We supply aircraft to a big maker of power-grid inspection systems, who sells them under its own name. It sits down with us on price every year and expects about 3% off each time. It now wants a folding quadcopter with two battery packs and a three-axis camera gimbal, for crews who look at pylons, lines and bridges. Plan on 20,000 a year. Factory cost should be 2,200 dollars or less with packs and camera, and it has to be able to come down from there.

Ready to fly with its camera it should weigh no more than 8 kg and hover for at least 35 minutes. Customers will add gear later, so size the lift for 9 kg all-up with about twice that in thrust: 44 N from each rotor. Leaving the blades out of the count, it should be no wider than 900 mm with the arms out, and fold by hand, without tools, into a 500 mm cube that fits the drawers in their vans. It works in rain, so IP45. If one pack dies it must still hover home, and crews want to change packs without restarting everything.

The camera has a zoom, a wide view and a laser rangefinder. It has to look from 25° above the horizon to straight down, and turn at least three quarters of a circle either way from straight ahead. Crews should be able to change it by hand, and the mount must take up to 0.93 kg and keep rotor shake out of the picture. The aircraft must see obstacles on all six sides. Beside a live line it has to know its place to a few centimetres and which way it points, where a compass can't be trusted.

# The design

**What the numbers ask**

At 9 kg the weight is 88 N, or 22 N a rotor in hover. Full thrust is 44 N a rotor, and that sizes arms, hinges and motors. I budget 7.0 kg ready to fly: 6.3 kg for the aircraft with its packs and 0.7 kg for gimbal and camera.

**Rotors as large as the width allows**

The rotors are 532 mm across. At 7.0 kg each lifts 17.2 N over 0.222 m², which takes 97 W in ideal flow. Four of them at 58% overall efficiency, plus 30 W of electronics, draw about 700 W. Two packs hold 548 Wh; 85% of that lasts 40 minutes. 450 mm rotors would draw about 820 W and last 34 minutes, which misses the target.

Larger rotors fail on width. Front and rear discs now pass with about 44 mm between them. To keep that gap with 600 mm rotors, each motor must move 34 mm fore or aft. At the same arm angles the front ones then move 64 mm outward, and 805 mm becomes 933 mm.

With a figure of merit of 0.65, full thrust takes about 610 W at 5,000 rpm, or 1.2 N m. Hover at 9 kg takes 0.6 N m. A 6009 outrunner gives 0.9 N m steadily and 1.5 N m at peak, so it drives the rotor directly.

**Rotors below, antennas above**

The motors hang under their pods. On top they would sweep the space that the antennas need. The front pods carry radio masts, the rear pods satellite antennas about 680 mm apart. Two of these give heading as well as place, without a compass.

Each rotor hangs on an M3 screw in the top of its shaft. On the clockwise rotors drag tends to undo a right-hand thread, which only threadlocker would then hold, and a lost screw can let the rotor drop. So these two have left-hand screws and shafts, at the price of a second kind of each. A dimple in the head marks their shafts.

**A fold without play**

Each arm is a bought carbon tube, 24 mm outside and 22 mm inside. Where it leaves its root it carries 44 N × 0.227 m = 10 N m; over a section modulus of 399 mm³ that is 25 MPa.

A hinge pin alone would not hold the motor still. Its bushes need 0.1 to 0.2 mm of running play over 15.6 mm, which becomes 2 to 4 mm at a motor 305 mm out. So the 5 mm pin only guides. Beyond it, stub and root meet as two halves of a 3° cone, and a threaded sleeve wedges them together. Four millimetres of spare draw take up 0.4 mm on the diameter, and an O-ring keeps the sleeve from shaking loose. The pins are canted 13°, so that front arms rise and rear arms sink as they fold and the pairs cross beside the body.

**One moulded backbone**

The arms' loads meet in the frame. Carbon plates on posts would be stiffer for their weight, but every aircraft would pay for cutting, joining and sealing them. The cost target decides for a frame in PA6-GF30, with a 3.5 mm skirt and a ribbed 2 mm deck. Bosses, pack rails and cable windows come out of the same mould. A spine ties the deck to the PC-ABS upper shell.

**Two like packs, one lever**

Either pack must carry the aircraft alone. Hover at 9 kg then takes about 22 A through its 35 A fuse. Full thrust takes about 30 A from each. Both packs are the same part. The left one lies upside down, and its seven contacts read the same after a half turn. Guide tongues of 5 and 3 mm stop a wrong insertion. One lever locks both packs in a quarter turn. Two-way switches on the power board let one pack feed everything while the other is changed.

**A camera that hangs quietly**

The mount hangs on four hollow silicone dampers of about 2 N/mm each. With 0.93 kg that gives √(8,000/0.93)/2π = 15 Hz. The rotors turn at about 52 Hz in hover, so roughly a tenth of the shake gets through. A headed pin in each damper catches the plate after 3.5 mm. The camera locks with a 50° turn of a ring, held by a sprung button.

Pan, roll and tilt use the same motor, carrier, bell and driver, which keeps the number of different parts down. Even if all 0.7 kg turned at a 60 mm radius, reaching 90°/s in 0.1 s would take 0.04 N m; each motor gives 0.06 N m steadily and 0.12 N m at peak. The links are laid out to balance about their axes, so gravity should take little of that. They are die-cast in halves, so that motors and wires can be laid in.

**Legs that come off**

Skids 392 mm apart leave 46 mm under the camera when it looks straight down. A 2 g landing at 9 kg puts 88 N on each. The strut's top sees 88 × 0.104 = 9.2 N m, or 28 MPa in a 22 × 20 mm tube. A quarter turn of a collar frees each leg.

**Processes for 20,000 a year**

Covers, pack shells, sleeves and blades are injection moulded with draft; covers and pack shells have walls of mostly 1.5 to 1.8 mm. Pods, arm joints, the rotor motors' bases and bells, and gimbal links are die-cast in A380 and machined only on seats, threads, grooves and bores. Rotor shafts and hinge pins are headed and ground; small round parts are turned. Tubes, cells, camera modules, bearings and motor windings are bought.

**Wires through the folds**

Each arm's power pair, bus and antenna leads pass through stub and root close to the pin, with a spare bow in the body for the fold. Speed controllers sit in the pods, so the arm's power pair carries direct current. Gimbal wires twist inside hollow shafts, which avoids a slip ring.

**Assembly and service**

Arms are built and wired on the bench, then screwed to the frame. Spine, upper shell, boards and sensors follow, then the covers, gimbal, legs and packs. Eight screws open the top. The belly cover has ten, but the payload mount must come off first, with four more screws and a plug.

**Check against the brief**

- Mass, 8 kg: not shown yet. The budget is 7.0 kg; my sum of the pieces is nearer 7.5 kg, which leaves only 6%. To be weighed.
- 44 N a rotor: motor torque suffices in bursts, not steadily; to be tested. Stress in the moulded frame at the arms' roots has still to be worked out.
- Hover, 35 minutes: 40 calculated, 36 at 7.5 kg; to be tested.
- Width, 900 mm: met, 805 mm.
- Folded in a 500 mm cube: met, about 440 × 425 × 445 mm without the blades. Sleeves, collars and lever turn by hand.
- Zoom, wide view and rangefinder: met, all three are fitted.
- Camera view: met, from 30° above the horizon to 30° past straight down, and ±320° of pan. To the sides and behind, rotors, legs and body cross part of the picture.
- Camera change by hand: met. Damping with 0.93 kg: to be tested.
- Obstacles: two cameras and a ranger face each of six ways; to be tested, as is position and heading.
- Hover on one pack: to be tested. Full thrust would draw about 60 A through the 35 A fuse, so the flight controller must cap thrust when a pack drops out.
- Pack change under power: missed. The open lever frees both packs, so a pack could slide out in flight or a blade hit a hand during the change. Before release, a switch must keep the rotors from starting until the lever is locked. The model doesn't have it: its place at the lever, its seal against rain and its input on the boards have to be worked out, and a fault in it must not stop the rotors in flight. Then the change itself is to be tested.
- IP45: foam gaskets, filter meshes and varnished boards; to be tested.
- Cost, 2,200 dollars and 3% less each year: not costed; every piece has to be priced before release. The moulded frame, like packs, like gimbal drives and cast parts serve it.

Weak spots that stay open:

- The roll bearings sit 7 mm apart and carry about 65 N each at rest. I estimate that they reach their static rating near 6 g, a touchdown of only 0.4 to 0.7 m/s. They must sit further apart or be larger.
- The pan wires flex at every turn, so they are finely stranded; how many turns they last has to be tested.
- The payload supply is fused for this gimbal, with little to spare on a hot board. A hungrier camera needs a larger fuse.
- The radio has one band and no shield cans, and pictures are stored on a soldered chip. Interference must be measured, and cans added if it harms reception; the buyer has to be asked about band and chip.
- The six screws that hold the spine to deck and upper shell have no seal; each needs a sealing washer.
- Gear beyond a 0.93 kg camera has lift but no mount yet. To draw one, we must ask the buyer what it will carry.

design.py (build123d, millimetres) builds the pieces and their assembly, and ends with product, the parts list, where each made piece names the folder of its shop programs. Its other words: bodies: what moves as one, the first standing still; joins: how the copies of a body hold; joints: a tree, each at 0 in the pose drawn; stops: copies that meet at the end of a range; followers: pushed along until they touch; springs: their two ends; order: each copy with the way it comes from, and how far; show: about six seconds of the product at work; yearly: how many are made in a year; spec: the ratings, loads, sizes and flows of such a product; drives: what moves each axis; tools: tool points with their payload; balances: it walks, flies, swims or balances; harnesses: wires and cables with their ends, holds and runs, cut to length. Part 1 of 5:

FILE: design.py
"""Folding inspection quadcopter with two packs and a three-axis camera gimbal. x right, y forward, z up."""

from math import atan2, cos, degrees, hypot, radians, sin, sqrt, tan

from build123d import *


# ---- Moulding and fastening
DRAFT, FINE_DRAFT, DIE_DRAFT = 1.0, 0.6, 1.5
SMALL_PILOT, SMALL_CLEAR, SMALL_BOSS = 1.75, 2.5, 4.8  # 2.2 thread-forming screws
LARGE_PILOT, LARGE_CLEAR, LARGE_BOSS = 2.3, 3.3, 6.2  # 2.9 thread-forming screws
INSERT_D, INSERT_L, INSERT_BOSS = 4.0, 6.0, 8.0  # M3 heat-set inserts
M2_CLEAR, M25_CLEAR, M3_CLEAR = 2.4, 2.9, 3.4
PCB, THIN_PCB = 1.6, 1.0
LEAD_IN, END_THREAD = 0.3, 7  # chamfer on seats and shaft ends; depth of the tapped ends of pins and shafts
GLUE, BEARING_PRESS = 0.02, 0.012  # bond line of retaining compound; interference of a bearing in its seat

# ---- Skeleton
ARM_Z = 281
FRONT_MOTOR, FRONT_HEADING, FRONT_ARM = (365, 281), 28, 305  # arm: from the hinge to the motor
REAR_MOTOR, REAR_HEADING, REAR_ARM = (323, -291), -31, 275
MOTOR_CANT = 2.5  # the rotor discs rise outward
HINGE_CANT, FOLD, PASSING = 13, 108, 77  # front arms rise and rear arms sink as they fold
ROTOR_ANGLES = (58, 8, 106, 88)  # front right, front left, rear left, rear right
SKID_X, SKID_Z, LEG_LEAN = 196, 14, 25
GIMBAL_Y, GIMBAL_Z = 135, 100
PAN_Y = -18  # the pan axis stands behind the camera's middle, over the centre of all that it turns
BELLY_Z, RIM_Z, DECK_Z, HEAD_Z, LID_Z, TOP_Z = 261, 269, 295, 388, 414, 420

# ---- Frame
BODY_X, BODY_Y, FRAME_WALL, DECK_T = 68, 131, 3.5, 2.0  # the skirt carries the arms' bending
CEILING_Z = DECK_Z - DECK_T
HORN_W, HORN_END, HORN_SEAM, HORN_CAP_T = 36, -12, -33, 2.5  # along the arm, from its hinge
HORN_SCREWS = [(-26, -10), (-26, 10), (-18, 0)]
STUB_SCREWS = [(-40, -10), (-40, 10), HORN_SCREWS[2]]  # from above; lift pulls on the inner two
ARCH_T, ARCH = 4.4, [(24, -12), (5, 2.3, 6)]
DECK_BORDER = (10, 2)  # width and depth of the thicker band round the deck
FRAME_RIB, FRAME_RIB_H, CROSS_RIBS, LONG_RIB_X = 1.2, 3, (-100, -76, -31, 0, 31), 22
DECK_WINDOWS = [(38, 21, (0, 54.5)), (22, 13, (34, 50.5)), (22, 13, (-34, 50.5))]
DECK_SEAL = [(60.5, 38.4, 3), (60.5, 105.5, 3), (31, 123.5, 3)]  # round the foot of the nose
LEG_SCREWS, HEEL_SCREWS = [(64.5, -24), (64.5, 24)], [(55, -8), (55, 8)]  # the heel under the cover takes a push on the skid
TIE_T, TIE_PLAN = 1.5, [(38, 8, 10), (60, 23, 2), (60, 28, 1), (BODY_X, 28, 1)]  # keeps the legs from splaying
NOSE_SCREWS = [(55, 44), (55, 88)]
SPINE_SCREWS = [(0, -110), (0, -50), (0, 15)]
SPRUE_PIP = (37, 76)
BRACKET_FOOT, STAY_SCREW, STAY_Y = (56, 52), (16, 285), 132
TAIL_DIMPLE, TAIL_DIMPLE_D, TAIL_DIMPLE_Y = (25, 285), 5, -130.4

# ---- Belly cover
COVER_WALL = 1.6
BELLY_FLAT = [(22, -124), (38, -124), (59, -108), (59, 96), (58, 104), (47, 118), (38, 120)]
BELLY_SCREWS = [(34, -126), (56, -110), (56, -35), (56, 27), (54, 100)]
BELLY_DIMPLES = [(56, -86), (56, -69), (56, -61), (54, 41), (17, -121), (11.5, -74), (11.5, -22), (11.5, 27)]
BELLY_RIBS = [(1.6, 112, (25, 20)), (1.6, 34, (18, 3)), (1.6, 34, (14, 3)), (1.6, 8, (18, -32)), (1.6, 8, (14, -32)), (1.6, 20, (18, 43))]
BELLY_RIBS += [(1.6, 11, (x, 47.5)) for x in (2, 6, 10, 14)]
BELLY_PLATES = [(20, 72, (0, 4), 3), *((36, 7, (0, y), 2) for y in (27, -22, -74))]
BELLY_VENT, VENT_SIZE, VENT_SLOT, VENT_DEPTH = (29, -53), (29, 28), (22, 6), 3
BELLY_FAN, GRILLE_D, GRILLE_SLOT, GRILLE_PITCH = (-4, 73), 38, 2.6, 5
BELLY_LAMP, BELLY_BEACON, BELLY_EYE, BELLY_RANGER = (27, -90), (0, -90), (43, -104), (0, -114)
BELLY_PORT, PORT_HOLE, PORT_CAP = (0, -55), (9, 18), (14, 24)
CAP_ANCHOR, ANCHOR_D = 17, 2.5  # the stud of a port cap's tether
LEAD_PORT, LEAD_PORT_SIZE = (42, 82), (10, 16, 14)
WELL_D, WELL_FLOOR = 4.8, 1.6
LEG_FLANGE_X, LEG_FLANGE_Y, LEG_FLANGE_T = 60.6, 31, 3.5
HEEL_X, HEEL_Y = 49.5, 13

# ---- Upper shell and top cover
SHELL_X, SHELL_WALL, SHELL_DRAFT, SHELL_R = 65, 1.8, 0.75, 4
BULKHEAD_Y, BROW_Y, CHEEK_Y, NOSE_X = 36, 124, 108, 30
NOSE_PLAN = [(SHELL_X, BULKHEAD_Y), (SHELL_X, CHEEK_Y), (NOSE_X, BODY_Y, 6)]
NOSE_OPENING = [(49, 43, 2), (49, 109, 2), (29, 120.5, 2)]
LID_PLAN = [(SHELL_X, -BODY_Y, 6), (SHELL_X, BROW_Y, 6), (41, BROW_Y), (NOSE_X, BODY_Y, 8)]
LID_SLOPE = 30
GASKET, GASKET_GAP, MESH_T = (2, 1), 0.7, 0.2  # foam strip, squeezed by 30%
SHELL_RIM = LID_Z - GASKET_GAP  # the lid sits on its bosses
FRONT_EYE_Z, REAR_EYE_Z, EYE_X, SIDE_EYE, SIDE_BAR_Y = 398, 404, 52, 94, -4  # side sensors
PILOT_X, FRONT_RANGER_X, RANGER_PITCH = 9, -20, 13
EYE_GLASS, RANGER_GLASS, PILOT_GLASS, LAMP_LENS, BEACON_LENS = 12, 11, 22, 20, 17
BEZEL_H, BEZEL_RIM, GLASS_T = 1.5, 2.0, 1.0
REAR_BEAD, REAR_BEAD_Z = (1.4, 0.7), 7.4  # the border that links the rear cameras' rims
CHEEK_STUD, CHEEK_STUD_D, CHEEK_STUD_Y = (43, 335), 8, 126
BAR_Y, REAR_BAR_Y, BAR_X, BAR_L, SIDE_BAR_L = 111.5, -118.5, 52.5, 122, 208  # faces of the sensor bars
BAR_FOOT, BAR_TOP = HEAD_Z + SHELL_WALL, 412
LID_SCREWS = [(58, -110), (58, -45), (58, 28)]
TOP_FAN, TOP_PORT, TOP_BEACON, TOP_BUTTON = (0, 89), (18, 10), (0, -14), (0, -38)
TOP_VENT, TOP_LAMP, TOP_EYE, TOP_RANGER = (30, -55), (26, -84), (42, -102), (0, -104)
BUTTON_D, KEY_H = 12, 5  # the height of a TL3305B switch

# ---- Boards and cooling
LOWER_BOARD_Z, BELLY_BOARD_Z, CORE_Z, TOP_BOARD_Z = 287, 274, 352.4, 405.4
POWER_BOARD, POWER_SCREWS = (98, 97, (0, 20.5)), [(44, 8), (14, -23), (22, 39)]
RADIO_BOARD, RADIO_SCREWS = (84, 38, (0, -54)), [(16, -39), (16, -69)]
BELLY_BOARD, BELLY_BOARD_SCREWS = (100, 42, (0, -100)), [(14, -83), (25, -110)]
TOP_BOARD, TOP_BOARD_SCREWS = (96, 134, (0, -44)), [(40, -72), (34, 12)]
CORE_BOARD, CORE_POSTS = [(48, 56, 2), (48, 110, 2), (36, 119, 2)], [(42, 62), (42, 104)]
POST_L, UPPER_POST_L, POST_AF = 50, 60, 5.5
FAN_W, FAN_T, FAN_HOLES, BELLY_FAN_Z = 40, 10, 32, 265.5
CHIP_W, CHIP_T, CHIP_PAD_T = 21, 2, 1
SINK_W, SINK_L, SINK_H, SINK_BASE = 54, 42, 20, 3
SINK_FINS = [(0, 1.4), (5, 1.4), (10, 1.4), (16, 5), (22, 1.4), (26.3, 1.4)]  # place, thickness
SINK_Z = CORE_Z + PCB + CHIP_T + CHIP_PAD_T
DUCT_Z, DUCT_D, DUCT_WALL = SINK_Z + SINK_H + FAN_T, 37, 1.5
CASE_AT, CASE_SIZE, CASE_WALL, GEL = (0, 87), (60, 42, 10), 2.5, (10, 10, 6)
FLIGHT_BOARD, FLIGHT_SCREWS, FLIGHT_Z = (53, 35), [(-22.5, 13.5), (22.5, 13.5), (22.5, -13.5), (-22.5, -13.5)], 7

# ---- Packs and their lock
PACK_X, PACK_Z = 34, (DECK_Z + HEAD_Z) / 2  # the seam of a pack
PACK_REAR, PACK_FRONT, PACK_H, PACK_INNER, PACK_OUTER, PACK_WALL = -138, 34, 88, 26.5, 39, 1.6
TONGUE_W, TONGUE_H, TONGUE_POINT = {1: 5, -1: 3}, 92.6, 12  # the upper and lower tongues differ, which keys the pack
RAIL_W, RAIL_H, RAIL_PLAY, RAIL_FLARE = 1.4, 2.2, 0.25, (3, 15)
PACK_RIBS, PACK_RIB = range(-33, 22, 9), (130, 2, 1.5)
CELLS, CELLS_Y = (59, 130, 76), -63
PACK_BOARD, PACK_BOARD_Y = (62, 76, (6.2, 0)), 21.4
CONTACT_W, CONTACT_H, CONTACT_SCREW_X = 14, 30, 11
# Net, x, z and width of each blade. The pattern is the same upside down, as the left pack lies
BLADES = [("PACK", 0, 0, 8), *((net, s * x, s * z, w) for net, x, z, w in (("GND", 0, 11, 8), ("DATA", 3, 5.5, 2), ("KEY", -3, 5.5, 2)) for s in (1, -1))]
BAY_SEAL, BAY_SEAL_W = (38, 41, 4), 4  # shuts in the blades and presses the pack against the lever
PACK_BUTTON_D = 9
PACK_LIP = (0.9, 1)
SPINE_W, SPINE_WALL = 14, 2.0
LEVER_L, LEVER_W, LEVER_T, LEVER_HUB, LEVER_Y, LEVER_CAM = 56, 9, 7.5, 13, PACK_REAR, 1
PLUNGER, PLUNGER_X, BALL_D, BALL_OUT, DETENT = (5, 6), 20, 4, (0.64, 1), (2.4, 0.5)  # ball out: locked, free
STOP_LUG, STOP_ARC, FRICTION_SEAT = (3.7, 6.1, 0, 2.7), 56, 1.1

# ---- Arm hinge: x along the arm, the pin along z
TUBE_D, TUBE_BORE = 24, 22
KEY = (3, 4.5)  # width and depth of the slots that clock each end of a tube
PIN_Y, PIN_D, KNUCKLE_R, KNUCKLE_W, FORK_GAP, FORK_W = 16.5, 5, 5, 14, 16.9, 27
TANG, TANG_END, STUB_PARTING, WIRE_WAY = (28, 24), -44, -5.5, (14, 11.5)
TANG_TAPER = 4  # leaves the deck thickest under the screws that lift pulls on
WIRE_WAIST, WIRE_FLARE, PIN_HEAD = -32, 5, (8, 1.6)
TONGUE_END, TONGUE_D, TONGUE_TAPER, ROOT_BORE = 27, 28.7, 3, 22  # 4 mm of draw take up 0.4 on the diameter
ROOT_HEAD_L, ROOT_HEAD_Y = 9, 15.4
WEDGE = 0.03  # the stub's half of the taper stands proud of the root's, so that the sleeve draws the hinge shut
THREAD_D, THREAD_PITCH, THREAD_START, ROOT_END = 28, 2, 35, 43  # four turns, after which the sleeve slides
RELIEF_D, RELIEF_X = 25.2, TONGUE_END + 1  # holds the O-ring that keeps the sleeve from shaking loose
SPIGOT_D, SPIGOT_BORE, SPIGOT_L = 21.8, 17, 35
BUSH_D, BUSH_L, BUSH_FLANGE = 7, 6, (10, 0.8)
KNUCKLE_CAST_W, SPOT_FACE_D = 14.8, 10.5  # flat seats under the bushes set the disc springs' height
DISC_SPRING = (5.2, 10, 0.5, 0.56)  # a pair at 325 N brakes the hinge with 0.5 N m
SLEEVE_X, SLEEVE_L, SLEEVE_D, SLEEVE_COLLAR, SLEEVE_FLUTES, SLEEVE_TRAVEL = 13, 43, 35, (38, 5), 24, 16

# ---- Motor pod: origin on the motor's axis, level with the tube
POD_PLAN = [(-18, -21, 4), (21, -21, 8), (36, -10, 4), (36, 10, 4), (21, 21, 8), (-18, 21, 4)]
POD_BACK, POD_NOSE, POD_DEPTH, POD_WALL, POD_FLOOR, POD_COVER_H = -18, 36, 20, 1.5, 2, 17
CLAMP_END, CLAMP_D, CLAMP_GAP, CLAMP_LUG, CLAMP_LUG_H = -40, 28.5, 0.6, 7.5, 4.6
CLAMP_MIDDLE = (CLAMP_END + POD_BACK) / 2
CLAMP_SCREWS = [(x, y) for x in (-35, -24) for y in (-16.5, 16.5)]
POD_LUGS, POD_LUG_T, MOTOR_SCREW_SEAT = [(0, -24), (0, 24)], 3, 1.5
LAMP_W, LAMP_H = 11, 28
MAST_X, MAST_FOOT, MAST_TOP, MAST_DRAFT = 21.5, (23, 19), 90, 2.2
STALK_X, STALK_D, STALK_TOP = 19.5, 27, 30
CAP_BRIM, CAP_D, CAP_TOP_D, CAP_H = (53, 7), 45, 39, 44
ESC_PLAN = [(-15, -18, 2), (20, -18, 2), (30, -10, 2), (30, 10, 2), (20, 18, 2), (-15, 18, 2)]
ESC_Z, ESC_SCREWS, PHASE_X, PHASE_HOLE = -13.5, [(0, -14.5), (0, 14.5)], 16.8, (5.4, 13)
STRIP_W, STRIP_T, STRIP_TAB, STRIP_L = 8, 0.8, 4, (96, 40)  # front, rear
GROMMET_X, GROMMET_BORE, POD_INLET = -27, 6, 19
LENS_X, LENS_FLANGE, LENS_T, LENS_GASKET = 33.1, (15.4, 30.6), 1.4, 2
ESC_PAD, ESC_PAD_X = (14, 23, 2.5), 5  # lies on a pedestal, under the whole bridge
STEADY, STEADY_Z = (16.6, 10, 8), 70  # foam that holds the tip of a front antenna in its mast

# ---- Rotor motor: z = 0 on the pod's underside
MOTOR_D, BASE_TOP_D, BASE_H, BASE_WALL, MOTOR_PCD = 67, 54, 12, 1.6, 30
BEARING_688, BEARING_Z = (8, 16, 5), (-12, -26)
SNAP_RING, SNAP_GROOVE = (13.1, 16.6, 1), 1.1
SPACER = (14, BEARING_688[1] - 0.1, BEARING_Z[0] - BEARING_Z[1] - BEARING_688[2])
STATOR, STATOR_Z, MAGNET_RING = (22, 60, 9), -26, (60.6, 64.4, 11)
FLUX_RING_H, FLUX_RING_SKIRT = 14.4, (1.1, 2.5)  # the steel ring behind the magnets; wall and length of its skirt in the bell
BELL_Z, BELL_VENTS = -35, (6, 23, 10)  # count, radius, diameter
SHAFT_D, SHAFT_HEAD, PRESS = 8, (11, 2), 0.025
HUB, HUB_T, HUB_PCD, BLADE_PIVOT = (52, 30), 6.5, 20, 18
HUB_PILOT = SHAFT_HEAD[0] + 0.02  # reamed, on the shaft's ground head
BLADE_ROOT, BLADE_EDGE, WASHER_T, WAVE_GAP = (22, 4.5), 0.8, 1.5, 0.5
BLADE_POST, POST_THREAD = 9.9, 8.2
BLADE_GRIP = WASHER_T + BLADE_ROOT[1] + WAVE_GAP
BLADE_ROWS = [  # x, leading y, trailing y, leading z, trailing z, thickness, camber
    (6, 8.5, -8.5, 0, 0, 3.8, 0),
    (18, 9, -11, 0.5, -1.5, 4.0, 0.1),
    (36, 14, -20, 2, -8, 4.2, 0.7),
    (60, 18, -28, 3.5, -12, 4.0, 1.4),
    (95, 18, -27, 4.5, -9, 3.6, 1.5),
    (135, 16, -23, 5.5, -4.5, 3.1, 1.3),
    (175, 13, -19, 6.5, 0, 2.6, 1.0),
    (215, 8, -16, 7.5, 3.5, 2.0, 0.7),
    (248, -2, -13, 8, 6.4, 1.3, 0.3),
]
AEROFOIL = [(0.1, 0.72), (0.33, 1.0), (0.68, 0.62)]  # share of the chord, share of the thickness
BLADE_FOLD = (-137, 137)  # until it meets its fellow

# ---- Leg: z up the strut, 0 at the frame's rim
STRUT_D, STRUT_BORE, SKID_L = 22, 20, 320
LEG_L = (RIM_Z - SKID_Z) / cos(radians(LEG_LEAN))
LEG_X = SKID_X - (RIM_Z - SKID_Z) * tan(radians(LEG_LEAN))
SOCKET_D, SOCKET_TOP, SOCKET_MOUTH = 26, 24, -33
PLUG_D, PLUG_L, PLUG_FLANGE_T, LOCK_PIN_Z, LOCK_PIN = 18, 26, 3, -26, (3, 10)
LOCK_PIN_SPAN, PLUG_CORE = 32, (7.2, 11)  # over the ends of both pins; the plug's hollow, between its grooves
SOCKET_KEY_W, SOCKET_KEY_Z = 5.4, LOCK_PIN_Z - 3  # two keys in the socket hold the pins and run in the plug's grooves
COLLAR_D, COLLAR_TOP, COLLAR_LIP, COLLAR_END, WING_SPAN = 33, -19, -37.6, -41, 54
BAYONET_WAY = (LOCK_PIN_SPAN + 0.4, 2 * LOCK_PIN[0])
TEE_D, TEE_L, TEE_H, TEE_SEAT = 26.5, 42, 42, 13.5
FOOT_D, FOOT_L, FOOT_END = 28, 26, 4

# ---- Payload mount: x and y from the pan axis
DAMPER, DAMPER_D, DAMPER_NECK, EYE_D, EYE_T = (63, 55), 17, 12, 19, 3
DAMPER_WALL, DAMPER_BORE, DAMPER_LIP = 1.1, 9.6, 2  # 40 Shore A: about 2 N/mm each, so the payload bounces at 15 Hz
CATCH, CATCH_PLAY, CATCH_STEM = (17, 2), 3.5, 4.4  # the disc under each damper that catches the plate
BRACKET_Z, SPIDER_EYE_Z, SPIDER_Z, SPIDER_D, BAR_W, BAR_H = 231, 203, 228, 46, 4.5, 5
DAMPER_TOP = BRACKET_Z + EYE_T + DAMPER_LIP
STAY_TOP, STAY_PLATE = (24, 278), (54, 4, 13)
SPOKE_SLOTS = (39, 55)
COUPLING_Z, COUPLING_D, COUPLING_LUG_D, COUPLING_SCREWS = 218, 38, 42.4, [(x, y) for x in (-9.3, 9.3) for y in (-11.8, 11.8)]
RING_D, RING_BORE, RING_Z, RING_TOP, RING_TURN, LUG_ANGLES = 47, 43, 214, 227.7, 50, (30, 150, 270)
STRIP_CONTACT = (26, 7)
LEAD_WELL, PAYLOAD_LEAD_D = (12, 6, (0, 0), 2), 3.6  # the lead is soldered to the contacts in this well, which is then potted
BASE_TOP, CUSHION, CUSHION_Z = COUPLING_Z - 0.1, (28.6, 36, 1.5), COUPLING_Z - 1  # squeezed by a third
GUIDE_PINS, GUIDE_PIN_L = {3: (0, 9.5), 4: (0, -9.5)}, 10  # two sizes: they key the gimbal and carry its torque
GUIDE_PLAY = {3: 0.2, 4: 0.03}  # the large pin locates; the small one has room for the error in their spacing
RING_LUG, RING_CLIP = 60, (37, 42, 0.8)  # arc of the lugs under the gimbal's flange; the retaining ring below them
CLIP_TOP = RING_Z - 0.3
THUMB_Z = 226.4  # underside of the release button where it passes over the ring
RELEASE_W, RELEASE_Z, RELEASE_H, RELEASE_TRAVEL, RELEASE_SEAT = 7, 223, 4.8, 2.4, 6
RELEASE_NOSE, RELEASE_RAMP = 23.3, (2.1, 3)  # the ring's rim pushes the button in as the gimbal is offered up
GUIDE_PIN_Z = RELEASE_Z - 0.2 - GUIDE_PIN_L

# ---- Gimbal motor: z from the carrier's back toward the hub
CARRIER_D, CARRIER_RIM, CARRIER_SCREWS, LEAD_HOLE, LEAD_TURN = 35, 4, [(-12.2, 0), (12.2, 0)], (0, 11.5), -132
BEARING_148, SMALL_BEARING_Z = (8, 14, 4), (0, 7)  # the pair carries yoke and camera overhung on the roll axis
SMALL_STATOR, SMALL_STATOR_Z, SMALL_MAGNETS = (16, 27, 5), 4.5, (27.6, 31, 6)
SMALL_BELL_D, SMALL_BELL_MOUTH, SMALL_BELL_Z, HOLLOW = 33, 3, 13.5, 5.5
NECK_D, NECK_AF, NECK_START, NECK_END, NECK_FLANGE = 14, 12, 16, 20, (17, 1.2)
HOLLOW_SHAFT = [(SHAFT_D / 2 - LEAD_IN, 18), (SHAFT_D / 2, 17.6), (SHAFT_D / 2, SMALL_BEARING_Z[0]), (4.7, SMALL_BEARING_Z[0]), (4.7, -1.6)]
SMALL_SPACER = (12.5, BEARING_148[1] - 0.1, SMALL_BEARING_Z[1] - SMALL_BEARING_Z[0] - BEARING_148[2])
PRELOAD = 0.01  # the inner spacer is this much shorter than the outer one, and takes the force that presses the bell on
DRIVER_D, WIRE_ROOM, CARRIER_PRESS, CARRIER_LIP = 30, -12, 0.08, 0.6

# ---- Gimbal links: origin where roll and tilt cross
HOUSING_D, LINK_WALL, PAN_TOP, PAN_UNDER, PAN_ARM_W = 38, 1.5, 84, 70, 18
YOKE_X, YOKE_BACK, YOKE_BAR, YOKE_H, IDLER_D = 66, -79, 15, 24, 28
PAN_ARM = [(PAN_Y - 5, 83.2), (-64, 83.2, 25), (-106.5, 45, 25), (-106.5, 5), (-91, 5), (-91, 39, 12), (-57, 70.8, 12), (PAN_Y - 5, 70.8)]
# Screws of the split links, each with the way from its boss to the wall
PAN_ARM_SCREWS = {(PAN_Y + 21.6, 77): 0, (PAN_Y - 25, 74.4): 270, (-73.6, 60.4): 313, (-94.6, 27): 0, (-86, -21.6): 270}
YOKE_SCREWS = {(-14, -74.5): 270, (14, -74.5): 270, (-55.6, -44): 0, (55.6, -44): 180, (-55.6, -20): 0, (46, 21.6): 90, (46, -21.6): 270, (-58, 9): 90}
CAMERA_X, CAMERA_W, CAMERA_FACE, CAMERA_BACK, CAMERA_WELL = (-44, 36.5), 72, -54, 45, 20.6
HUMP, HUMP_TOP = (44, 48, (10, 0)), 57
CAMERA_SCREWS = {(30, 29.5): 45, (-37.5, 29.5): 135, (-37.5, -29.5): 225, (30, -29.5): 315}
# Two dowels line up the halves of each link
LINK_DOWEL, DOWEL_DEPTH, SEAT_PLAY, SEAT_LAND = (2.5, 6), 3.5, 0.04, (-2.4, 0.4)  # bond line of a neck; the milled band of a motor's seat
PAN_ARM_DOWELS, YOKE_DOWELS = {(-54, 73.4): 280, (-93.8, 37): 350}, {(-28, -75.5): 270, (54.8, -30): 180}
CAMERA_DOWELS = {(33.4, 18): 0, (-40.9, -18): 180}
# End stops, a few degrees past each range
STOP_RING, STOP_SPOKE, STOP_FINGER = (14.3, 22, 1.2), 14, 20  # pan: a loose ring between the arm's peg and the base's finger
STOP_PEG, STOP_CHORD = (12.5, 16.4, 1.5, 2), 15.2  # peg: radii, half width, height; roll and tilt meet a chord across the barrel's mouth
TILT_RIBS = {1: (7.5, 9.3, 13.7), -1: (-13.8, -12, -9.2)}  # on the back and the front half: from y, to y, tip z
ZOOM_AT, ZOOM_BLOCK, ZOOM_GLASS = (7, 0), (34, 40, 102), 38
WIDE_AT, FINDER_AT, FINDER_GLASS = (-27, -12), (-27, 11), 16
BARRELS = {ZOOM_AT: ZOOM_GLASS + 2, WIDE_AT: 14, FINDER_AT: 18}  # each stands in a pilot ring
ZOOM_SCREWS, ZOOM_EAR_Z, ZOOM_EAR_T = [(-4, 30.5), (16, 30.5)], -30, 2
CAMERA_BOARD, CAMERA_BOARD_Y, CAMERA_BOARD_SCREWS = (54, 48, (-5, 8)), -24, [(-4, -12), (18, -12), (-4, 28), (18, 28)]

# ---- Supply and the pin order of each cable
PACK_VOLTS, PACK_AMPS, ARM_AMPS = 46.2, 28, 14  # at full thrust
PHASE_AMPS, GIMBAL_AMPS, PAYLOAD_AMPS = 12.2, 0.9, 1.6  # at the drives' rated torque
CORE_AMPS, RADIO_AMPS, FLIGHT_AMPS, FAN_AMPS = 3.4, 1.6, 0.3, 0.16
PHASES, PHASE_PITCH, SMALL_PHASE_PITCH = "U V W", 4, 2
ARM_BUS, FLIGHT_BUS, FLIGHT_LINK, FAN_LEAD = "CANH CANL GND", "+5V GND CANH CANL AUXH AUXL", "STATE VISION GND", "+5V GND"
CAMERA_LINK, PAYLOAD_BUS = "+5V GND LINK_P LINK_N", "+17V +17V GND GND CANH CANL VIDEO_P VIDEO_N"
CORE_SUPPLY, CORE_DATA = "+5V +5V GND GND", "VIDEO_P VIDEO_N RADIO_P RADIO_N BELLY_P BELLY_N SERVICE_P SERVICE_N KEY GND"
RADIO_LINK = "+5V +5V GND GND RADIO_P RADIO_N BELLY_P BELLY_N SERVICE_P SERVICE_N CANH CANL"
TOP_LINK = "+5V GND LINK_P LINK_N USB1_P USB1_N USB2_P USB2_N KEY"
CELL_TAPS = " ".join([*(f"TAP{k}" for k in range(13)), "NTC"])
ESC_SUPPLY, ESC_SIGNAL, STRIP_FEED = (-7.5, 0), (-8.5, 10), (27, 20)
FEED_Y, FEED_PINS, CELL_PADS = 48, (4.5, -4.5, 0.9, -0.9), (26, 18)
WIRE_HOLE, FEED_HOLE, POLES, OUTLET_X = 1.8, 2.7, (2.2, -2.2), 41
CLIP_X, CLIP_Y, CLIP_Z = 45, 88, 284
ARM_OUTLETS = [(1, 19), (-1, 19), (-1, -3), (1, -3)]  # side and y on the power board


# ======== Sketches and features. A sketch is a list of corners (x, y) or (x, y, radius); one corner alone is a circle.

CUT = Mode.SUBTRACT
WAYS = {"x": Vector(1, 0, 0), "y": Vector(0, 1, 0), "z": Vector(0, 0, 1)}


def slope(angle):
    return tan(radians(angle))


def polar(r, angle):
    return (r * cos(radians(angle)), r * sin(radians(angle)))


def bolt_circle(d, count=4, start=45):
    return [polar(d / 2, start + 360 * k / count) for k in range(count)]


def pair(*points):
    """Each point and its mirror image across x = 0."""
    return [(side * x, y) for x, y in points for side in (1, -1)]


def symmetric(half):
    return [*half, *((-x, *rest) for x, *rest in reversed(half))]


def circle(d, at=(0, 0)):
    return [(*at, d / 2)]


def circles(d, points):
    return [circle(d, p) for p in points]


def rect(w, h, at=(0, 0), r=0):
    return [(at[0] + i * w / 2, at[1] + j * h / 2, r) for i, j in ((-1, -1), (1, -1), (1, 1), (-1, 1))]


def span(x0, x1, y0, y1, r=0):
    return rect(x1 - x0, y1 - y0, ((x0 + x1) / 2, (y0 + y1) / 2), r)


def turned_by(sketch, angle):
    c, s = polar(1, angle)
    return [(x * c - y * s, x * s + y * c, *rest) for x, y, *rest in sketch]


def webbed(d, at, toward, reach):
    """A boss with a web that flares out to a wall."""
    nose, flare = 0.29 * d, 0.58 * d + slope(30) * reach
    half = turned_by([(-d / 2, -nose, 0.45 * d), (reach, -flare), (reach, flare), (-d / 2, nose, 0.45 * d)], toward)
    return [(at[0] + x, at[1] + y, *r) for x, y, *r in half]


def quarter_slot(pin_d, reach):
    """The room that a radial pin sweeps in a quarter turn about +x."""
    back = pin_d / sqrt(2)
    return [(-back, 0), (reach, -reach - back), (reach, reach + back)]


def inset(sketch, d):
    """The sketch with every side moved inward by d."""
    if len(sketch) == 1:
        return [(*sketch[0][:2], sketch[0][2] - d)]
    points = [Vector(*p[:2]) for p in sketch]
    sides = [(b - a).normalized() for a, b in zip(points, points[1:] + points[:1])]
    hand = 1 if sum(a.cross(b).Z for a, b in zip(points, points[1:] + points[:1])) > 0 else -1
    moved = []
    for k, (x, y, *r) in enumerate(sketch):
        a, b = sides[k - 1], sides[k]
        shift = WAYS["z"].cross(a + b) * (hand * d / (1 + a.dot(b)))
        convex = 1 if a.cross(b).Z * hand > 0 else -1
        moved.append((x + shift.X, y + shift.Y, max(r[0] - convex * d, 0) if r and r[0] else 0))
    return moved


def face_of(sketch):
    if len(sketch) == 1:
        return Face(Wire.make_circle(sketch[0][2], Plane((*sketch[0][:2], 0))))
    face = Face(Wire.make_polygon([p[:2] for p in sketch]))
    for x, y, *r in sketch:
        if r and r[0]:
            face = face.fillet_2d(r[0], [min(face.vertices(), key=lambda v: hypot(v.X - x, v.Y - y))])
    return face


def across(axis, at):
    """The sketch plane square to an axis. Its coordinates are (y, z), (x, z) or (x, y)."""
    return {"x": Plane.YZ, "y": Plane.XZ, "z": Plane.XY}[axis].offset(-at if axis == "y" else at)


def prism(sketch, start, end, taper=0.0, axis="z"):
    """The sketch at full size at start, drawn to end with its sides leaning in by taper."""
    way = WAYS[axis] * (1 if end > start else -1)
    solid = Solid.extrude(across(axis, start) * face_of(sketch), way * abs(end - start))
    if not taper:
        return solid
    sides = [f for f in solid.faces() if abs(f.normal_at().dot(way)) < 0.5]
    return solid.draft(sides, Plane(WAYS[axis] * start, z_dir=way), taper)


def spun(profile, axis="z", arc=360, start=0):
    """A profile of (radius, place along the axis) corners, revolved."""
    way, radial = WAYS[axis], WAYS["y" if axis == "x" else "x"]
    face = Plane((0, 0, 0), radial, radial.cross(way)) * face_of(profile)
    return Solid.revolve(face.rotate(Axis((0, 0, 0), way), start), arc, Axis((0, 0, 0), way))


def pad(sketches, start, end, taper=0.0, axis="z", mode=Mode.ADD, at=(Location(),)):
    """Extrudes one sketch or several into the part being built, at each place."""
    sketches = sketches if isinstance(sketches[0], list) else [sketches]
    add([place * prism(s, start, end, taper, axis) for s in sketches for place in at], mode=mode)


def pocket(sketches, start, end, taper=0.0, axis="z", at=(Location(),)):
    pad(sketches, start, end, taper, axis, CUT, at)


def bosses(points, face, root, d=SMALL_BOSS, pilot=SMALL_PILOT):
    """Screw bosses that stand from a wall at root to face, with their cored holes."""
    depth = min(abs(root - face), INSERT_L + 1.4 if pilot == INSERT_D else 6 * pilot) * (1 if root > face else -1)
    pad(circles(d, points), face, root, -FINE_DRAFT)
    pocket(circles(pilot, points), face, face + depth)
    if pilot == INSERT_D:
        pocket(circles(pilot - 0.1, points), face, root, FINE_DRAFT)


def bar(a, b, w=BAR_W, h=BAR_H):
    """A drafted lattice bar whose underside runs from a to b."""
    a, b = Vector(a), Vector(b)
    along, side = (b - a).normalized(), WAYS["z"].cross(b - a).normalized()
    loops = [
        [p + along * (i * lean) + side * (j * (w / 2 - lean)) + Vector(0, 0, up) for p, i, j in ((a, 1, -1), (b, -1, -1), (b, -1, 1), (a, 1, 1))]
        for up, lean in ((0, 0), (h, h * slope(2)))
    ]
    walls = [[loops[0][k - 1], loops[0][k], loops[1][k], loops[1][k - 1]] for k in range(4)]
    return Solid(Shell([Face(Wire.make_polygon(loop)) for loop in (*loops, *walls)]))


def bezels(windows):
    """Raised rims with a seat for a bonded window. Each is (place on the outer face with z outward, glass diameter)."""
    add([at * prism(circle(d + 2 * BEZEL_RIM + 1), -1, BEZEL_H, 15) for at, d in windows])
    add([at * prism(circle(d + 0.2), 0, BEZEL_H + 1) for at, d in windows], mode=CUT)
    add([at * prism(circle(d - 2.5), 0, -2.6, 2) for at, d in windows], mode=CUT)


def screw_wells(body, points, face, outside, d=WELL_D, wall=1.4, taper=DRAFT):
    """Sunk seats for screw heads, from a cover's outside down to its joint face."""
    floor = face + (WELL_FLOOR if outside > face else -WELL_FLOOR)
    add([s for p in points for s in (prism(circle(d + 2 * wall, p), face, outside, -taper) & body).solids()])
    pocket(circles(d, points), floor, outside, -taper)


def grille(at):
    """Slots that fill a fan's circle."""
    offsets = [GRILLE_PITCH * k for k in range(-3, 4)]
    return [rect(GRILLE_SLOT, sqrt(GRILLE_D**2 - 4 * x**2), (at[0] + x, at[1]), 1) for x in offsets]


def port_holes(at):
    return [rect(*PORT_HOLE, at, 3), circle(ANCHOR_D, (at[0], at[1] + CAP_ANCHOR))]


def fan_holes(at=(0, 0)):
    return [p[:2] for p in rect(FAN_HOLES, FAN_HOLES, at)]


def round_piece(profile):
    with BuildPart() as piece:
        revolve(Plane.XZ * face_of(profile), Axis.Z)
    return piece.part


def ring(bore, d, length):
    return round_piece(span(bore / 2, d / 2, 0, length))


def block(w, d, h):
    with BuildPart() as piece:
        Box(w, d, h, align=(Align.CENTER, Align.CENTER, Align.MIN))
    return piece.part


def bare_board(outline, holes, thickness, wire_holes=()):
    with BuildPart() as board:
        extrude(face_of(outline), thickness, dir=(0, 0, 1))
        if holes or wire_holes:
            pocket([*holes, *wire_holes], 0, thickness)
    return board.part


# ======== Frames of the links


def facing(origin, z, x=None):
    return Location(Plane(origin, x_dir=x, z_dir=z))


def point(frame, x=0, y=0, z=0):
    return [round(v, 3) for v in (frame * Pos(x, y, z)).position]


def way(frame, x=0, y=0, z=0):
    return [round(v, 6) for v in (frame * Pos(x, y, z)).position - frame.position]


FLIP, ALONG_X, ALONG_Y = Rot(0, 180, 0), Rot(0, 90, 0), Rot(-90, 0, 0)
BOTH_SIDES = [Location(), Rot(0, 0, 180)]
ARMS = [  # motor, heading, length, roll of the hinge: front right, front left, rear left, rear right
    (FRONT_MOTOR, FRONT_HEADING, FRONT_ARM, 180 - HINGE_CANT),
    (pair(FRONT_MOTOR)[1], 180 - FRONT_HEADING, FRONT_ARM, HINGE_CANT),
    (pair(REAR_MOTOR)[1], 180 - REAR_HEADING, REAR_ARM, 180 + HINGE_CANT),
    (REAR_MOTOR, REAR_HEADING, REAR_ARM, -HINGE_CANT),
]
HORNS = [Pos(*motor, ARM_Z) * Rot(0, 0, heading) * Pos(-length, 0, 0) for motor, heading, length, _ in ARMS]
HINGES = [horn * Rot(arm[3], 0, 0) for horn, arm in zip(HORNS, ARMS)]
TIPS = [horn * Pos(arm[2], 0, 0) for horn, arm in zip(HORNS, ARMS)]
POD_TILT = Pos(CLAMP_MIDDLE, 0, 0) * Rot(0, -MOTOR_CANT, 0) * Pos(-CLAMP_MIDDLE, 0, 0)
PODS = [tip * POD_TILT for tip in TIPS]
MOTORS = [pod * Pos(0, 0, -POD_DEPTH) for pod in PODS]
ROTORS = [motor * Rot(0, 0, angle - arm[1]) for motor, angle, arm in zip(MOTORS, ROTOR_ANGLES, ARMS)]
PIVOTS = [rotor * Rot(0, 0, half) * Pos(BLADE_PIVOT, 0, BELL_Z - HUB_T) for rotor in ROTORS for half in (0, 180)]
LEGS = [Rot(0, 0, half) * Pos(LEG_X, 0, RIM_Z) * Rot(0, -LEG_LEAN, 0) for half in (0, 180)]
PACKS = [Pos(0, 0, PACK_Z) * Rot(0, half, 0) * Pos(PACK_X, 0, 0) for half in (0, 180)]
CONTACTS = [Pos(x, BULKHEAD_Y + (LID_Z - PACK_Z) * slope(SHELL_DRAFT), PACK_Z) * Rot(SHELL_DRAFT, 0, 0) for x in (PACK_X, -PACK_X)]
LEVER = facing((0, LEVER_Y, PACK_Z), (0, -1, 0), (1, 0, 0))
MOUNT, GIMBAL = Pos(0, GIMBAL_Y, 0), Pos(0, GIMBAL_Y - PAN_Y, GIMBAL_Z)
PAN = facing((0, PAN_Y, PAN_TOP + NECK_START), (0, 0, -1), (1, 0, 0))
ROLL = facing((0, YOKE_BACK - NECK_START, 0), (0, 1, 0), (1, 0, 0))
TILT = facing((CAMERA_X[1] + NECK_START, 0, 0), (-1, 0, 0), (0, 0, 1))
IDLER = facing((CAMERA_X[0] - NECK_START, 0, 0), (1, 0, 0), (0, 0, 1))
DRIVES = [GIMBAL * at for at in (PAN, ROLL, TILT)]
DRIVE_HUBS = [at * Rot(0, 0, turn) for at, turn in zip(DRIVES, (0, 90, 0))]

# Sensor faces: front, rear, right, left, down, up. Each is (the board's face, distance to the skin, cameras, ranger, its turn).
FACES = [
    (facing((0, BAR_Y, FRONT_EYE_Z), (0, 1, 0), (-1, 0, 0)), BROW_Y - BAR_Y, (EYE_X, 0), (-FRONT_RANGER_X, 0), 90),
    (facing((0, REAR_BAR_Y, REAR_EYE_Z), (0, -1, 0), (1, 0, 0)), BODY_Y + REAR_BAR_Y, (EYE_X, 0), (0, 0), 0),
    (facing((BAR_X, SIDE_BAR_Y, REAR_EYE_Z), (1, 0, 0), (0, 1, 0)), SHELL_X - BAR_X, (SIDE_EYE, 0), (0, 0), 0),
    (facing((-BAR_X, SIDE_BAR_Y, REAR_EYE_Z), (-1, 0, 0), (0, -1, 0)), SHELL_X - BAR_X, (SIDE_EYE, 0), (0, 0), 0),
    (Pos(0, 0, BELLY_BOARD_Z - PCB) * FLIP, BELLY_BOARD_Z - PCB - BELLY_Z, BELLY_EYE, BELLY_RANGER, 0),
    (Pos(0, 0, TOP_BOARD_Z + PCB), TOP_Z - TOP_BOARD_Z - PCB, TOP_EYE, TOP_RANGER, 0),
]
NOSE_OUT = [BODY_Y - BROW_Y, 0, 0, 0, 0, 0]
EYES = [face * Pos(*p) for face, _, eye, _, _ in FACES for p in pair(eye)]
RANGERS = [face * Pos(*at) * Rot(0, 0, turn) for face, _, _, at, turn in FACES]
PILOT = FACES[0][0] * Pos(-PILOT_X, 0, 0)
EYE_WINDOWS = [at * Pos(0, 0, FACES[k // 2][1]) for k, at in enumerate(EYES)]
RANGER_WINDOWS = [at * Pos(side * RANGER_PITCH / 2, 0, face[1] + out) for at, face, out in zip(RANGERS, FACES, NOSE_OUT) for side in (1, -1)]
PILOT_WINDOW = PILOT * Pos(0, 0, BODY_Y - BAR_Y)
LAMPS = [*(Pos(*p, BELLY_Z) * FLIP for p in pair(BELLY_LAMP)), *(Pos(*p, TOP_Z) for p in pair(TOP_LAMP))]
BEACONS = [Pos(*BELLY_BEACON, BELLY_Z) * FLIP, Pos(*TOP_BEACON, TOP_Z)]


def ranger_waists(*faces):
    """Fills the rims of a ranger's two windows out to one oval."""
    waist = rect(RANGER_PITCH, RANGER_GLASS + 2 * BEZEL_RIM + 0.6, (-RANGER_PITCH / 2, 0))
    pad(waist, -1, BEZEL_H, 15, at=[RANGER_WINDOWS[2 * k] for k in faces])


def windows_of(*faces):
    return [(at, d) for k in faces for places, d in ((EYE_WINDOWS, EYE_GLASS), (RANGER_WINDOWS, RANGER_GLASS)) for at in places[2 * k : 2 * k + 2]]


# ======== Body


def frame_plan(reach):
    """The right half of the frame's outline, with the horns running out to reach."""

    def corner(horn, side):
        return tuple(point(horn, reach, side * HORN_W / 2)[:2])

    def root(horn, side, k, wall):
        p, d = corner(horn, side), way(horn, 1)
        return tuple(p[i] + d[i] * (wall - p[k]) / d[k] for i in (0, 1))

    front, rear = HORNS[0], HORNS[3]
    return [
        *(root(rear, -1, 1, -BODY_Y), corner(rear, -1), corner(rear, 1), root(rear, 1, 0, BODY_X)),
        *(root(front, -1, 0, BODY_X), corner(front, -1), corner(front, 1), root(front, 1, 1, BODY_Y)),
    ]


def tang_seat(start, end=HORN_END - 1):
    """Side view of the wedge that takes up the taper of a stub's tang."""
    top = TANG[1] / 2
    return [(start, top + 1), *((x, top - (STUB_PARTING - x) * slope(TANG_TAPER)) for x in (start, end)), (end, top + 1)]


def frame_room():
    return prism(inset(symmetric(frame_plan(0)), FRAME_WALL), RIM_Z, CEILING_Z, DRAFT)


def deck_border():
    """A thicker band where the deck meets the skirt, with a channel for each tang."""
    width, depth = DECK_BORDER
    band = prism(inset(symmetric(frame_plan(HORN_END)), 1), CEILING_Z, CEILING_Z - depth)
    x, y = BODY_X - FRAME_WALL - width, BODY_Y - FRAME_WALL - width
    field = symmetric([(x - 32, -y), (x, 22 - y), (x, y - 22), (x - 22, y)])
    channel = prism(span(TANG_END - 1, 0, -HORN_W / 2, HORN_W / 2), TANG[1] / 2, 0)
    return band - [prism(field, CEILING_Z, RIM_Z), *(horn * channel for horn in HORNS)]


def horn_arches():
    """A web from wall to wall behind each tang, arched over the arm's harness."""
    top = TANG[1] / 2
    within = prism(inset(symmetric(frame_plan(HORN_END)), 1.5), CEILING_Z, RIM_Z)
    web = prism(rect(ARCH_T, 2 * HORN_W, (TANG_END - 1 - ARCH_T / 2, 0)), top, 2 - top, DRAFT)
    web -= prism(symmetric(ARCH), TANG_END, TANG_END - 2 * ARCH_T, axis="x")
    return [horn * web & within for horn in HORNS]


def pack_rails(face, up):
    """A pair of rails for each pack's tongue on the deck or under the head, flared at the rear."""
    rear, front, (flare, run), rails = 4 - BODY_Y, PACK_FRONT - 4, RAIL_FLARE, []
    for bay in (1, -1):
        half = TONGUE_W[-up * bay] / 2 + RAIL_PLAY
        inner = [(half, front, 0.5), (half, rear + run, 6), (half + flare, rear, 0.5)]
        rail = inner + [(x + RAIL_W, y, r) for x, y, r in reversed(inner)]
        rails += [[(bay * PACK_X + side * x, y, r) for x, y, r in rail] for side in (1, -1)]
    pad(rails, face, face + up * RAIL_H, DRAFT)


def strip_loop(plan, width, start, end):
    return prism(plan, start, end) - prism(inset(plan, width), start, end)


def tie_notches():
    x, y, _ = TIE_PLAN[2]
    return [Rot(0, 0, half) * prism(span(x - 0.3, BODY_X + 2, -y - 0.3, y + 0.3), RIM_Z, RIM_Z + TIE_T) for half in (0, 180)]


TIE_HOLES = circles(M3_CLEAR, pair(*LEG_SCREWS, *HEEL_SCREWS))


def tie_outline():
    return symmetric([*((x, -y, r) for x, y, r in TIE_PLAN), *reversed(TIE_PLAN)])


def make_leg_tie():
    with BuildPart() as tie:
        pad(tie_outline(), 0, TIE_T)
        pocket(TIE_HOLES, 0, TIE_T)
    return tie.part


def make_frame():
    with BuildPart() as frame:
        pad(symmetric(frame_plan(HORN_END)), RIM_Z, DECK_Z, DRAFT)
        add(frame_room(), mode=CUT)
        add([deck_border(), *horn_arches()])
        pad(tang_seat(TANG_END - 6), 1.5 - HORN_W / 2, HORN_W / 2 - 1.5, axis="y", at=HORNS)
        # Ribs under the deck; rails for the packs and the groove of the nose's gasket on it
        ribs = [rect(2 * BODY_X - 3, FRAME_RIB, (0, y)) for y in CROSS_RIBS]
        ribs += [span(x - FRAME_RIB / 2, x + FRAME_RIB / 2, CROSS_RIBS[0], CROSS_RIBS[-1]) for x in (LONG_RIB_X, -LONG_RIB_X)]
        pad(ribs, CEILING_Z, CEILING_Z - FRAME_RIB_H, DRAFT)
        pack_rails(DECK_Z, 1)
        add(strip_loop(inset(symmetric(DECK_SEAL), -0.2), GASKET[0] + 0.4, DECK_Z, DECK_Z - GASKET_GAP), mode=CUT)
        # Bosses for cover, boards and fan
        bosses(pair(*BELLY_SCREWS), RIM_Z, CEILING_Z)
        bosses(pair(*POWER_SCREWS, *RADIO_SCREWS), LOWER_BOARD_Z, CEILING_Z)
        bosses(pair(*BELLY_BOARD_SCREWS), BELLY_BOARD_Z, CEILING_Z)
        bosses(fan_holes(BELLY_FAN)[2:], BELLY_FAN_Z + FAN_T, CEILING_Z, LARGE_BOSS, LARGE_PILOT)
        bosses([(LEAD_PORT[0] - LEAD_PORT_SIZE[0], LEAD_PORT[1] + y) for y in (-4.5, 4.5)], BELLY_Z + LEAD_PORT_SIZE[2], CEILING_Z)
        # Bosses for inserts: legs, payload bracket, posts of the core board
        add(tie_notches(), mode=CUT)
        pad([span(x + 3, BODY_X - 1.5, y - 1, y + 1) for x, y in HEEL_SCREWS], RIM_Z + TIE_T, CEILING_Z, -FINE_DRAFT, at=BOTH_SIDES)
        bosses(pair(*LEG_SCREWS, *HEEL_SCREWS), RIM_Z + TIE_T, CEILING_Z, INSERT_BOSS, INSERT_D)
        bosses(pair(BRACKET_FOOT), BELLY_Z, CEILING_Z, INSERT_BOSS, INSERT_D)
        bosses(pair(*CORE_POSTS), CORE_Z - POST_L, DECK_Z, INSERT_BOSS, INSERT_D)
        pad([rect(INSERT_BOSS, 7, (x, BODY_Y - 4.5)) for x, _ in pair(STAY_SCREW)], CEILING_Z, STAY_SCREW[1] - 4, DRAFT)
        pad(circles(INSERT_BOSS, pair(STAY_SCREW)), BODY_Y - 1, STAY_Y, DRAFT, "y")
        pocket([rect(4.6, 4.6, (x, BODY_Y - 4.2), 1) for x, _ in pair(STAY_SCREW)], DECK_Z, STAY_SCREW[1] + 3.8, DRAFT)
        pocket(circles(INSERT_D, pair(STAY_SCREW)), STAY_Y, STAY_Y - 7.5, axis="y")
        pocket(circles(TAIL_DIMPLE_D, pair(TAIL_DIMPLE)), TAIL_DIMPLE_Y, -BODY_Y - 5, axis="y")
        pad(circle(4, SPRUE_PIP), CORE_Z - POST_L, DECK_Z, -DRAFT)
        # Cable windows and screw holes in the deck
        pocket([rect(*window, 3) for window in DECK_WINDOWS], CEILING_Z, DECK_Z)
        pocket(circles(LARGE_BOSS, pair(*NOSE_SCREWS)), CEILING_Z, CEILING_Z - DECK_BORDER[1])
        pocket(circles(LARGE_CLEAR, pair(*NOSE_SCREWS) + SPINE_SCREWS), CEILING_Z, DECK_Z)
        pocket(circles(M3_CLEAR, STUB_SCREWS), 0, DECK_Z - ARM_Z, at=HORNS)
    return frame.part

def make_horn_cap():
    top = TANG[1] / 2
    with BuildPart() as cap:
        pad(span(HORN_SEAM + 1, HORN_END, -HORN_W / 2, HORN_W / 2, 1.5), top, top + HORN_CAP_T, 3)
        pad(tang_seat(HORN_SEAM + 2), 0.5 - TANG[0] / 2, TANG[0] / 2 - 0.5, axis="y")
        pocket(circles(M3_CLEAR, HORN_SCREWS), 0, top + HORN_CAP_T)
    return cap.part


def belly_dish(wall=0.0):
    rim = frame_plan(HORN_SEAM)
    sections = [(symmetric(rim[:2] + rim[3:]), 1.7 * wall, RIM_Z), (symmetric(BELLY_FLAT), 0.4 * wall, BELLY_Z + wall)]
    return Solid.make_loft([Pos(0, 0, z) * face_of(inset(plan, d)).outer_wire() for plan, d, z in sections], ruled=True)


def heel_ways():
    gap = symmetric([(HEEL_Y + 0.8, RIM_Z), (HEEL_Y + 0.4, RIM_Z - LEG_FLANGE_T - 0.3)])
    return [at * prism(gap, LEG_FLANGE_X - 3, LEG_FLANGE_X + 1, axis="x") for at in BOTH_SIDES]


def make_belly_cover():
    floor, vents = BELLY_Z + COVER_WALL, [rect(*VENT_SIZE, p, 5) for p in pair(BELLY_VENT)]
    with BuildPart() as cover:
        add(belly_dish())
        add(belly_dish(COVER_WALL), mode=CUT)
        # Walled notches for the leg sockets
        notch = span(LEG_FLANGE_X - 0.3, BODY_X + 5, -LEG_FLANGE_Y - 0.5, LEG_FLANGE_Y + 0.5)
        add([s for at in BOTH_SIDES for s in (at * prism(inset(notch, -1.4), RIM_Z, BELLY_Z + 1, -DRAFT) & belly_dish()).solids()])
        screw_wells(belly_dish(), pair(*BELLY_SCREWS), RIM_Z, BELLY_Z)
        pocket(notch, RIM_Z, BELLY_Z, -DRAFT, at=BOTH_SIDES)
        add(heel_ways(), mode=CUT)
        pocket(circles(SMALL_CLEAR, pair(*BELLY_SCREWS)), BELLY_Z, RIM_Z)
        # Sunk air outlets, ribs and the fan's grille
        pad([inset(v, -0.8) for v in vents], floor, floor + VENT_DEPTH, 35)
        pocket(vents, BELLY_Z, BELLY_Z + VENT_DEPTH, 35)
        pad([*(rect(*plate) for plate in BELLY_PLATES), *(rect(w, h, p) for w, h, at in BELLY_RIBS for p in pair(at))], BELLY_Z, BELLY_Z - 0.9, 10)
        pocket(circles(2, pair(*BELLY_DIMPLES)), BELLY_Z - 1, BELLY_Z + 0.6)
        openings = [rect(*VENT_SLOT, p, 1) for p in pair(BELLY_VENT)] + grille(BELLY_FAN) + circles(INSERT_BOSS + 0.8, pair(BRACKET_FOOT))
        pocket([*openings, *port_holes(BELLY_PORT), inset(rect(*LEAD_PORT_SIZE[:2], LEAD_PORT, 2), -0.3)], BELLY_Z, RIM_Z)
        ranger_waists(4)
        bezels([*windows_of(4), *((at, LAMP_LENS) for at in LAMPS[:2]), (BEACONS[0], BEACON_LENS)])
    return cover.part


def shell_bodies(wall=0.0):
    """The head over the packs and the nose in front of them."""
    head, nose = span(-SHELL_X, SHELL_X, -BODY_Y, BROW_Y, SHELL_R), symmetric(NOSE_PLAN)
    return [prism(inset(plan, wall), LID_Z, z + wall, SHELL_DRAFT) for plan, z in ((head, HEAD_Z), (nose, DECK_Z))]


def make_upper_shell():
    slot = PCB + 0.1
    end_bars = pair((BAR_L / 2, BAR_Y - PCB / 2), (BAR_L / 2, REAR_BAR_Y + PCB / 2))
    side_bars = pair((BAR_X - PCB / 2, -80), (BAR_X - PCB / 2, 20))
    with BuildPart() as shell:
        add(shell_bodies())
        pad(circles(CHEEK_STUD_D, pair(CHEEK_STUD)), CHEEK_STUD_Y, CHEEK_Y + 8, -5, "y")
        add(shell_bodies(SHELL_WALL), mode=CUT)
        pocket(rect(3 * SHELL_X, 3 * BODY_Y), SHELL_RIM, TOP_Z)
        pocket(circles(CHEEK_STUD_D / 2, pair(CHEEK_STUD)), CHEEK_STUD_Y, CHEEK_STUD_Y - 3, 2, "y")
        pocket(symmetric(NOSE_OPENING), DECK_Z, DECK_Z + SHELL_WALL)
        # Slotted posts for the sensor bars
        nose_room = shell_bodies(SHELL_WALL)[1]
        add([prism(rect(5.6, 5, p), BAR_FOOT, BAR_FOOT + 12, FINE_DRAFT) - nose_room for p in end_bars + side_bars])
        slots = [rect(BAR_L + 0.3, slot, (0, y)) for _, y in end_bars[::2]] + [rect(slot, 8, p) for p in side_bars]
        pocket(slots, BAR_FOOT, BAR_FOOT + 13, -FINE_DRAFT)
        # Rails for the packs
        pack_rails(HEAD_Z, -1)
        # Screw bosses
        bosses(pair(*LID_SCREWS), LID_Z, BAR_FOOT)
        bosses(pair(*TOP_BOARD_SCREWS), TOP_BOARD_Z, BAR_FOOT)
        pad(circles(LARGE_BOSS, pair(*NOSE_SCREWS)), DECK_Z + 9, DECK_Z + 1, -FINE_DRAFT)
        pocket(circles(LARGE_PILOT, pair(*NOSE_SCREWS)), DECK_Z, DECK_Z + 9)
        pocket(circles(LARGE_CLEAR, SPINE_SCREWS), HEAD_Z, BAR_FOOT)
        # Windows for contacts and sensors
        contact = [rect(CONTACT_W + 0.4, CONTACT_H + 0.4, r=1), *circles(M3_CLEAR, pair((CONTACT_SCREW_X, 0)))]
        pocket(contact, BULKHEAD_Y, BULKHEAD_Y + 4, axis="y", at=PACKS)
        beads = [rect(2 * EYE_X, REAR_BEAD[0], (0, REAR_EYE_Z + side * REAR_BEAD_Z)) for side in (1, -1)]
        pad(beads, 0.5 - BODY_Y, -BODY_Y - REAR_BEAD[1], 10, "y")
        ranger_waists(0, 1, 2, 3)
        bezels([*windows_of(0, 1, 2, 3), (PILOT_WINDOW, PILOT_GLASS)])
    return shell.part


def make_top_cover():
    plan, posts = symmetric(LID_PLAN), pair(CORE_POSTS[1])
    dish = prism(plan, LID_Z, TOP_Z, LID_SLOPE)
    with BuildPart() as cover:
        add(dish)
        pocket(inset(plan, SHELL_WALL), LID_Z, TOP_Z - COVER_WALL, LID_SLOPE)
        screw_wells(dish, pair(*LID_SCREWS), LID_Z, TOP_Z)
        screw_wells(dish, posts, LID_Z, TOP_Z, 6.4)
        vents = [rect(VENT_SLOT[0], GRILLE_SLOT, (x, y + GRILLE_PITCH * k), 1) for x, y in pair(TOP_VENT) for k in range(-2, 3)]
        ports = [hole for p in pair(TOP_PORT) for hole in port_holes(p)]
        screws = circles(SMALL_CLEAR, pair(*LID_SCREWS)) + circles(M3_CLEAR, posts)
        pocket([*grille(TOP_FAN), *vents, *ports, *screws, circle(BUTTON_D + 0.4, TOP_BUTTON)], LID_Z, TOP_Z)
        ranger_waists(5)
        bezels([*windows_of(5), *((at, LAMP_LENS) for at in LAMPS[2:]), (BEACONS[1], BEACON_LENS)])
    return cover.part


def make_spine():
    side = span(-BODY_Y, BULKHEAD_Y, DECK_Z, HEAD_Z, 3)
    with BuildPart() as spine:
        for way_out in (1, -1):
            pad(side, 0, way_out * SPINE_W / 2, FINE_DRAFT, "x")
            pocket(inset(side, SPINE_WALL), way_out * SPINE_W / 2, way_out * SPINE_WALL / 2, DRAFT, "x")
        for face, inward in ((DECK_Z, 1), (HEAD_Z, -1)):
            tip = [(0, 1), (LARGE_BOSS / 2, 1), (LARGE_BOSS / 2, 10), (0, 11)]
            add([Pos(*p, face) * spun([(r, inward * z) for r, z in tip]) for p in SPINE_SCREWS])
            pocket(circles(LARGE_PILOT, SPINE_SCREWS), face, face + inward * 9)
        # The lever's boss and its stop lug
        add(LEVER * spun([(0, 0), (LEVER_HUB / 2 - 0.3, 0), (LEVER_HUB / 2 - 0.2, -8.5), (0, -8.5)]))
        add(LEVER * spun(span(*STOP_LUG), arc=STOP_ARC, start=135 - STOP_ARC / 2))
        pocket(circle(INSERT_D), 0, -7, at=[LEVER])
    return spine.part


def lever_slot():
    return spun(span(STOP_LUG[0] - 0.3, LEVER_HUB / 2 + 0.4, 0, STOP_LUG[3] + 0.25), arc=90 + STOP_ARC, start=45 - STOP_ARC / 2)


def make_pack_lever():
    handle = rect(LEVER_L, LEVER_W, r=3)
    with BuildPart() as lever:
        pad([circle(LEVER_HUB), handle], LEVER_CAM, LEVER_T, 2)
        pad(circle(LEVER_HUB), LEVER_CAM, 0, 2)
        pad(handle, LEVER_CAM, 0, 50)  # the cam that draws the packs home
        pocket([rect(6, LEVER_W - 4, p, 1.5) for p in pair((12, 0))], 0, LEVER_T - 2, 2)
        pocket(circles(PLUNGER[0] + 0.1, pair((PLUNGER_X, 0))), 0, PLUNGER[1])
        add(lever_slot(), mode=CUT)
        pocket(circle(9.4), LEVER_T, LEVER_T - FRICTION_SEAT)
        pocket(circle(4.2), 0, LEVER_T)
    return lever.part


def pack_notches(out):
    """Halves of the openings for the receptacle and the button."""
    edge, h = out * CONTACT_W / 2, CONTACT_H / 2 + 0.1
    notch = [(0, -h - 0.15), (edge, -h), (edge, h), (0, h + 0.15)]
    return [prism(notch, PACK_FRONT - 3, PACK_FRONT + 1, axis="y"), prism(circle(PACK_BUTTON_D + 0.1), PACK_REAR - 1, PACK_REAR + 3, axis="y")]


def pack_step(side, out):
    """The shear joint of the weld, all round: a lip on the inner half, and its rebate in the outer one."""
    lip = prism(inset(side, PACK_WALL - PACK_LIP[0]), 0, PACK_LIP[1] + (0.1 if out > 0 else 0), 2, "x")
    return lip if out > 0 else lip - prism(inset(side, PACK_WALL), 0, 2 * PACK_LIP[1], -2, "x")


def pack_tongue(out, up):
    """Half of a tongue, pointed at the front."""
    rear, front, w = PACK_REAR + 8, PACK_FRONT - 8, out * TONGUE_W[up] / 2
    plan = prism([(0, rear), (w, rear), (w, front - TONGUE_POINT), (out, front), (0, front)], up * (PACK_H / 2 - 1), up * TONGUE_H)
    return plan & prism(span(rear, front, -TONGUE_H / 2, TONGUE_H / 2, 2), 0, w, axis="x")


def detent_groove():
    """Takes the lever's ball when the pack is locked."""
    (width, depth), end = DETENT, PLUNGER_X + BALL_D - PACK_X
    floor = [(x, PACK_REAR + depth - x * slope(DRAFT)) for x in (end, -PACK_INNER)]
    return prism([*floor, (-PACK_INNER, PACK_REAR - 1), (end, PACK_REAR - 1)], -width / 2, width / 2)
